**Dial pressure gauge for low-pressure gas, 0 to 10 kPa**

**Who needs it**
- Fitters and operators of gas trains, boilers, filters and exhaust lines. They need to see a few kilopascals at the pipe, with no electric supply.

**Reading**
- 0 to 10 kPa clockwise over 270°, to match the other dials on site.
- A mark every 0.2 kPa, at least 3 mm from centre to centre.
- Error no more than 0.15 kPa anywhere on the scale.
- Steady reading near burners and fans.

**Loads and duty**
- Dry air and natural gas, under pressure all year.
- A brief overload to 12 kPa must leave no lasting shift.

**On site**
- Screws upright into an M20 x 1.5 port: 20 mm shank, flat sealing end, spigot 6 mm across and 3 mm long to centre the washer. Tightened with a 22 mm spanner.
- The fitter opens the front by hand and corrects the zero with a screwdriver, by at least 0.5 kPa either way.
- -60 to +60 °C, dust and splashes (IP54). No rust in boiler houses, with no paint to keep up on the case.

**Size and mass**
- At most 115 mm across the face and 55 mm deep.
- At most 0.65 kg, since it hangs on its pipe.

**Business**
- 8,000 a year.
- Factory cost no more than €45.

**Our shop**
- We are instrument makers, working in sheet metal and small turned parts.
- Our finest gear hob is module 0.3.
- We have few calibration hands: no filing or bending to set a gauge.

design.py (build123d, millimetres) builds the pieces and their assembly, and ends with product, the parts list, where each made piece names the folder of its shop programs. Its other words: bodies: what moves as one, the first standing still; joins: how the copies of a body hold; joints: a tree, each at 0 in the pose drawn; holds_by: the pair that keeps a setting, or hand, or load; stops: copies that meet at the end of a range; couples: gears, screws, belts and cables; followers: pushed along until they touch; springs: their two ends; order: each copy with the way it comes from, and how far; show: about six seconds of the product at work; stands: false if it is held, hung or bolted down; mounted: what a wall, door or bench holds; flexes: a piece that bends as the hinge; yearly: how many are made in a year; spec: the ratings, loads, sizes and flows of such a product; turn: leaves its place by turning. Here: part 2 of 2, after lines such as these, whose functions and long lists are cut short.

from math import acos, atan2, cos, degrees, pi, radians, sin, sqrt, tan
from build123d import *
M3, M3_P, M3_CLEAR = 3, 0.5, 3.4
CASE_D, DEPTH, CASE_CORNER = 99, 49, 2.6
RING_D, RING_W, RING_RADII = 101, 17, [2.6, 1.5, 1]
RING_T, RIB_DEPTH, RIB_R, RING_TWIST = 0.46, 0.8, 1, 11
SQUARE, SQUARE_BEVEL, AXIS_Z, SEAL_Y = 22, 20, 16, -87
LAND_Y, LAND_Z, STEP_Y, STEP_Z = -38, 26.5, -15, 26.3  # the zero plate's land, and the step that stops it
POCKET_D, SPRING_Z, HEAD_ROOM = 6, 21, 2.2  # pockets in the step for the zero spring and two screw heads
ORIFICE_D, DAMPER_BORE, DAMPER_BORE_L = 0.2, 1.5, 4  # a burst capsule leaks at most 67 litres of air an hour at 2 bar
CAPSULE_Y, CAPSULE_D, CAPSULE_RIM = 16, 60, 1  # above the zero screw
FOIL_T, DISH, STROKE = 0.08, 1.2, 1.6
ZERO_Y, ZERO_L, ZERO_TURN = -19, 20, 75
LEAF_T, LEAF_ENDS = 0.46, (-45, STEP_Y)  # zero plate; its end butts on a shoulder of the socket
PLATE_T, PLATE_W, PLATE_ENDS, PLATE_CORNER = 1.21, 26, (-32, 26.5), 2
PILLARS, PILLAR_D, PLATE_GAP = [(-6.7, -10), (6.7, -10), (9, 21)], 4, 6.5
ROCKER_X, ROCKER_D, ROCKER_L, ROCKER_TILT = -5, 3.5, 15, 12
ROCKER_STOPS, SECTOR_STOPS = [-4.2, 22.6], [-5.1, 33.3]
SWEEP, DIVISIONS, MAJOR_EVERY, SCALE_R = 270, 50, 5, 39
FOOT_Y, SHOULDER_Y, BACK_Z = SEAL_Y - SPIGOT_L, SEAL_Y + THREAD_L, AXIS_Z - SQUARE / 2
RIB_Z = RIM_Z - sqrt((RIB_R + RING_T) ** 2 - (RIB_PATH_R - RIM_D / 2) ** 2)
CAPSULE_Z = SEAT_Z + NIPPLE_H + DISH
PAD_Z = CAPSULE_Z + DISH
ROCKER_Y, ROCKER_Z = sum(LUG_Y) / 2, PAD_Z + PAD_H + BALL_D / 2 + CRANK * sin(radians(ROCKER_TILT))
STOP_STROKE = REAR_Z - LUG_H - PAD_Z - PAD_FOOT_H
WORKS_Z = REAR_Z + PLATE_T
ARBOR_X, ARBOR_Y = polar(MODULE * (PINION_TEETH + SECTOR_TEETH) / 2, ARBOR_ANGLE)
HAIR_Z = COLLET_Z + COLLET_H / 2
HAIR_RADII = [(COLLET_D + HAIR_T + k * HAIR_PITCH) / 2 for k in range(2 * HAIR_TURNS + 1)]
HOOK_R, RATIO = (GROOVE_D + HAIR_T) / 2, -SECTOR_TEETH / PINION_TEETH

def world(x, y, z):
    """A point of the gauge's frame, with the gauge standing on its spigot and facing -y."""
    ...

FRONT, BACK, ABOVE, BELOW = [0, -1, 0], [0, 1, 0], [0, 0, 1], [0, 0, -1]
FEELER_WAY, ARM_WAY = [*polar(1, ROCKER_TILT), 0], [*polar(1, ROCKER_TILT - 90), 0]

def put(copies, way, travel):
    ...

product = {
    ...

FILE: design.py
    "joints": [
        # Both diaphragms bulge, and each gives half the stroke
        {"name": "capsule", "type": "slide", "on": "frame", "moves": "pad", "at": world(0, CAPSULE_Y, PAD_Z - FOIL_T / 2), "axis": FRONT,
         "range": [0, STOP_STROKE], "flexes": "Front diaphragm-1", "holds_by": "load"},
        # The working range; at 115 degrees inward the zero plate lies on the socket's step
        {"name": "zero", "type": "screw", "on": "frame", "moves": "zero screw", "at": world(0, ZERO_Y, SPRING_Z), "axis": BACK,
         "pitch": M3_P, "range": [-ZERO_TURN, ZERO_TURN], "holds_by": ["Zero screw-1", "Front plate-1"]},
        {"name": "leaf", "type": "hinge", "on": "frame", "moves": "movement", "axis": [1, 0, 0], "range": [-0.45, 0.45],
         "at": world(0, (LAND_Y + PLATE_ENDS[0]) / 2, LAND_Z + LEAF_T / 2), "flexes": "Zero plate-1"},
        {"name": "rocker", "type": "hinge", "on": "movement", "moves": "rocker", "at": world(ROCKER_X, ROCKER_Y, ROCKER_Z),
         "axis": BELOW, "range": ROCKER_STOPS},
        {"name": "sector", "type": "hinge", "on": "movement", "moves": "sector", "at": world(ARBOR_X, ARBOR_Y, WORKS_Z),
         "axis": FRONT, "range": SECTOR_STOPS},
        {"name": "pointer", "type": "hinge", "on": "movement", "moves": "pointer", "at": world(0, 0, HAIR_Z),
         "axis": FRONT, "range": sorted(RATIO * angle for angle in SECTOR_STOPS)},
        # The ring turns on its ribs' level lands, which the gasket presses against the lugs; past them it lifts off
        {"name": "bayonet", "type": "hinge", "on": "frame", "moves": "ring", "at": world(0, 0, RIB_Z), "axis": FRONT,
         "range": [0, RING_TWIST], "holds_by": ["Bayonet ring-1", "Window-1"]},
    ],
    "stops": [*[{"joint": "rocker", "at": angle, "between": ["Feeler pin-2", "Rear plate-1"]} for angle in ROCKER_STOPS],
              {"joint": "capsule", "at": STOP_STROKE, "between": ["Contact pad-1", "Rear plate-1"]},
              {"joint": "bayonet", "at": 0, "between": ["Bayonet ring-1", "Case-1"]}],
    "followers": [
        {"joint": "leaf", "between": ["Front plate-1", "Zero screw-1"], "toward": 1},
        {"joint": "rocker", "between": ["Feeler pin-1", "Contact pad-1"], "toward": -1},
        {"joint": "sector", "between": ["Sector-1", "Feeler pin-2"], "toward": -1},
    ],
    "couples": [{"follows": "pointer", "drive": "sector", "ratio": RATIO, "between": ["Pointer shaft-1", "Sector-1"]}],
    "springs": [
        {"copy": "Zero spring-1", "from": ["frame", world(0, ZERO_Y, SPRING_Z)], "to": ["movement", world(0, ZERO_Y, LAND_Z)]},
        # Wound up by half a turn; its eye is sprung into the pillar's groove and cemented there
        {"copy": "Hairspring-1", "from": ["movement", world(PILLARS[0][0] + HOOK_R, PILLARS[0][1], HAIR_Z)],
         "to": ["pointer", world(HAIR_RADII[0], 0, HAIR_Z)]},
    ],
    "order": [
        {"put": ["Case-1"]}, put("Socket-1", BELOW, 80),  # for welding it lies on the back, pinned through the two screw holes
        put("O-ring-1, Vent membrane-1", FRONT, 45),
        {"group": "front half", "steps": [{"put": ["Front diaphragm-1"]}, put("Contact pad-1", FRONT, 10)]},
        {"group": "capsule", "steps": [{"put": ["Capsule nipple-1"]}, put("Rear diaphragm-1", FRONT, 10), put("@front half", FRONT, 10)]},
        {"put": ["@capsule"], "path": [[0, -12, 0], [0, 0, -3], [0, -25, 0]]},  # set off a little to pass the neck
        put("Capsule screw-1, Capsule screw-2", BACK, 20),  # 0.8 N m, with silicone sealant under the heads
        {"group": "sector", "steps": [{"put": ["Sector arbor-1"]}, put("Sector-1", FRONT, 10)]},
        {"group": "hairspring", "steps": [{"put": ["Collet-1"]}, put("Hairspring-1", FRONT, 5)]},
        {"group": "pinion", "steps": [{"put": ["Pointer shaft-1"]}, put("@hairspring", FRONT, 15)]},
        {"group": "movement", "steps": [
            {"put": ["Rear plate-1"]}, put("Pillar-1, Pillar-2, Pillar-3", FRONT, 10),
            put("@sector", FRONT, 15), put("@pinion", FRONT, 15), put("Rocking shaft-1", BACK, 10),
            put("Pivot screw-1", BELOW, 50), put("Pivot screw-2", ABOVE, 10),
            put("Lock nut-1", BELOW, 4), put("Lock nut-2", ABOVE, 10),
            put("Feeler pin-1", FEELER_WAY, 25), put("Feeler pin-2", ARM_WAY, 25), put("Front plate-1", FRONT, 15),
            put("Zero plate-1", BACK, 10), put("Movement screw-1, Movement screw-2", BACK, 10)]},
        put("Zero spring-1", FRONT, 30), {"put": ["@movement"], "path": [[0, -4, 0], [0, 0, 3], [0, -25, 0]]},
        put("Zero screw-1", FRONT, 30), put("Plate screw-1, Plate screw-2", FRONT, 30),
        put("Dial-1", FRONT, 15), put("Dial screw-1, Dial screw-2", FRONT, 15),
        {"group": "pointer", "steps": [{"put": ["Pointer-1"]}, put("Pointer hub-1", FRONT, 10)]},
        put("@pointer", FRONT, 15), put("Window gasket-1", FRONT, 15), put("Window-1", FRONT, 15),
        {**put("Bayonet ring-1", FRONT, 20), "turn": {"at": world(0, 0, RIB_Z), "axis": FRONT, "angle": RING_TWIST}},
        put("Damper-1", BELOW, 10),
    ],
    "show": [{"move": {"capsule": STROKE}, "seconds": 2.5}, {"move": {"capsule": STROKE / 2}, "seconds": 1},
             {"move": {"capsule": 0}, "seconds": 1.2}, {"move": {"zero": ZERO_TURN}, "seconds": 0.7}, {"move": {"zero": 0}, "seconds": 0.7}],
    "stands": False,
    "mounted": ["Socket-1"],
    "spec": {
        "size": [RING_D, DEPTH, RING_D / 2 - FOOT_Y], "grams": 570, "bar": 0.1, "range_c": [-60, 60], "ip": 54,
        "mates": [["Socket-1", "M20x1.5"]],
        "wetted": ["Socket-1", "Damper-1", "O-ring-1", "Capsule nipple-1", "Rear diaphragm-1", "Front diaphragm-1"],
        "meets": ["dry air", "natural gas"],
        "loads": [{"in": "Socket-1", "bar": 0.1}],
        "work": [{"drive": "capsule", "by": "fluid", "out": "pointer", "travel": SWEEP}],
        "flows": [{"of": "gas", "bar": 0.1, "in": world(0, FOOT_Y + 0.3, AXIS_Z), "out": world(0, CAPSULE_Y, CAPSULE_Z), "bore": ORIFICE_D}],
    },
}
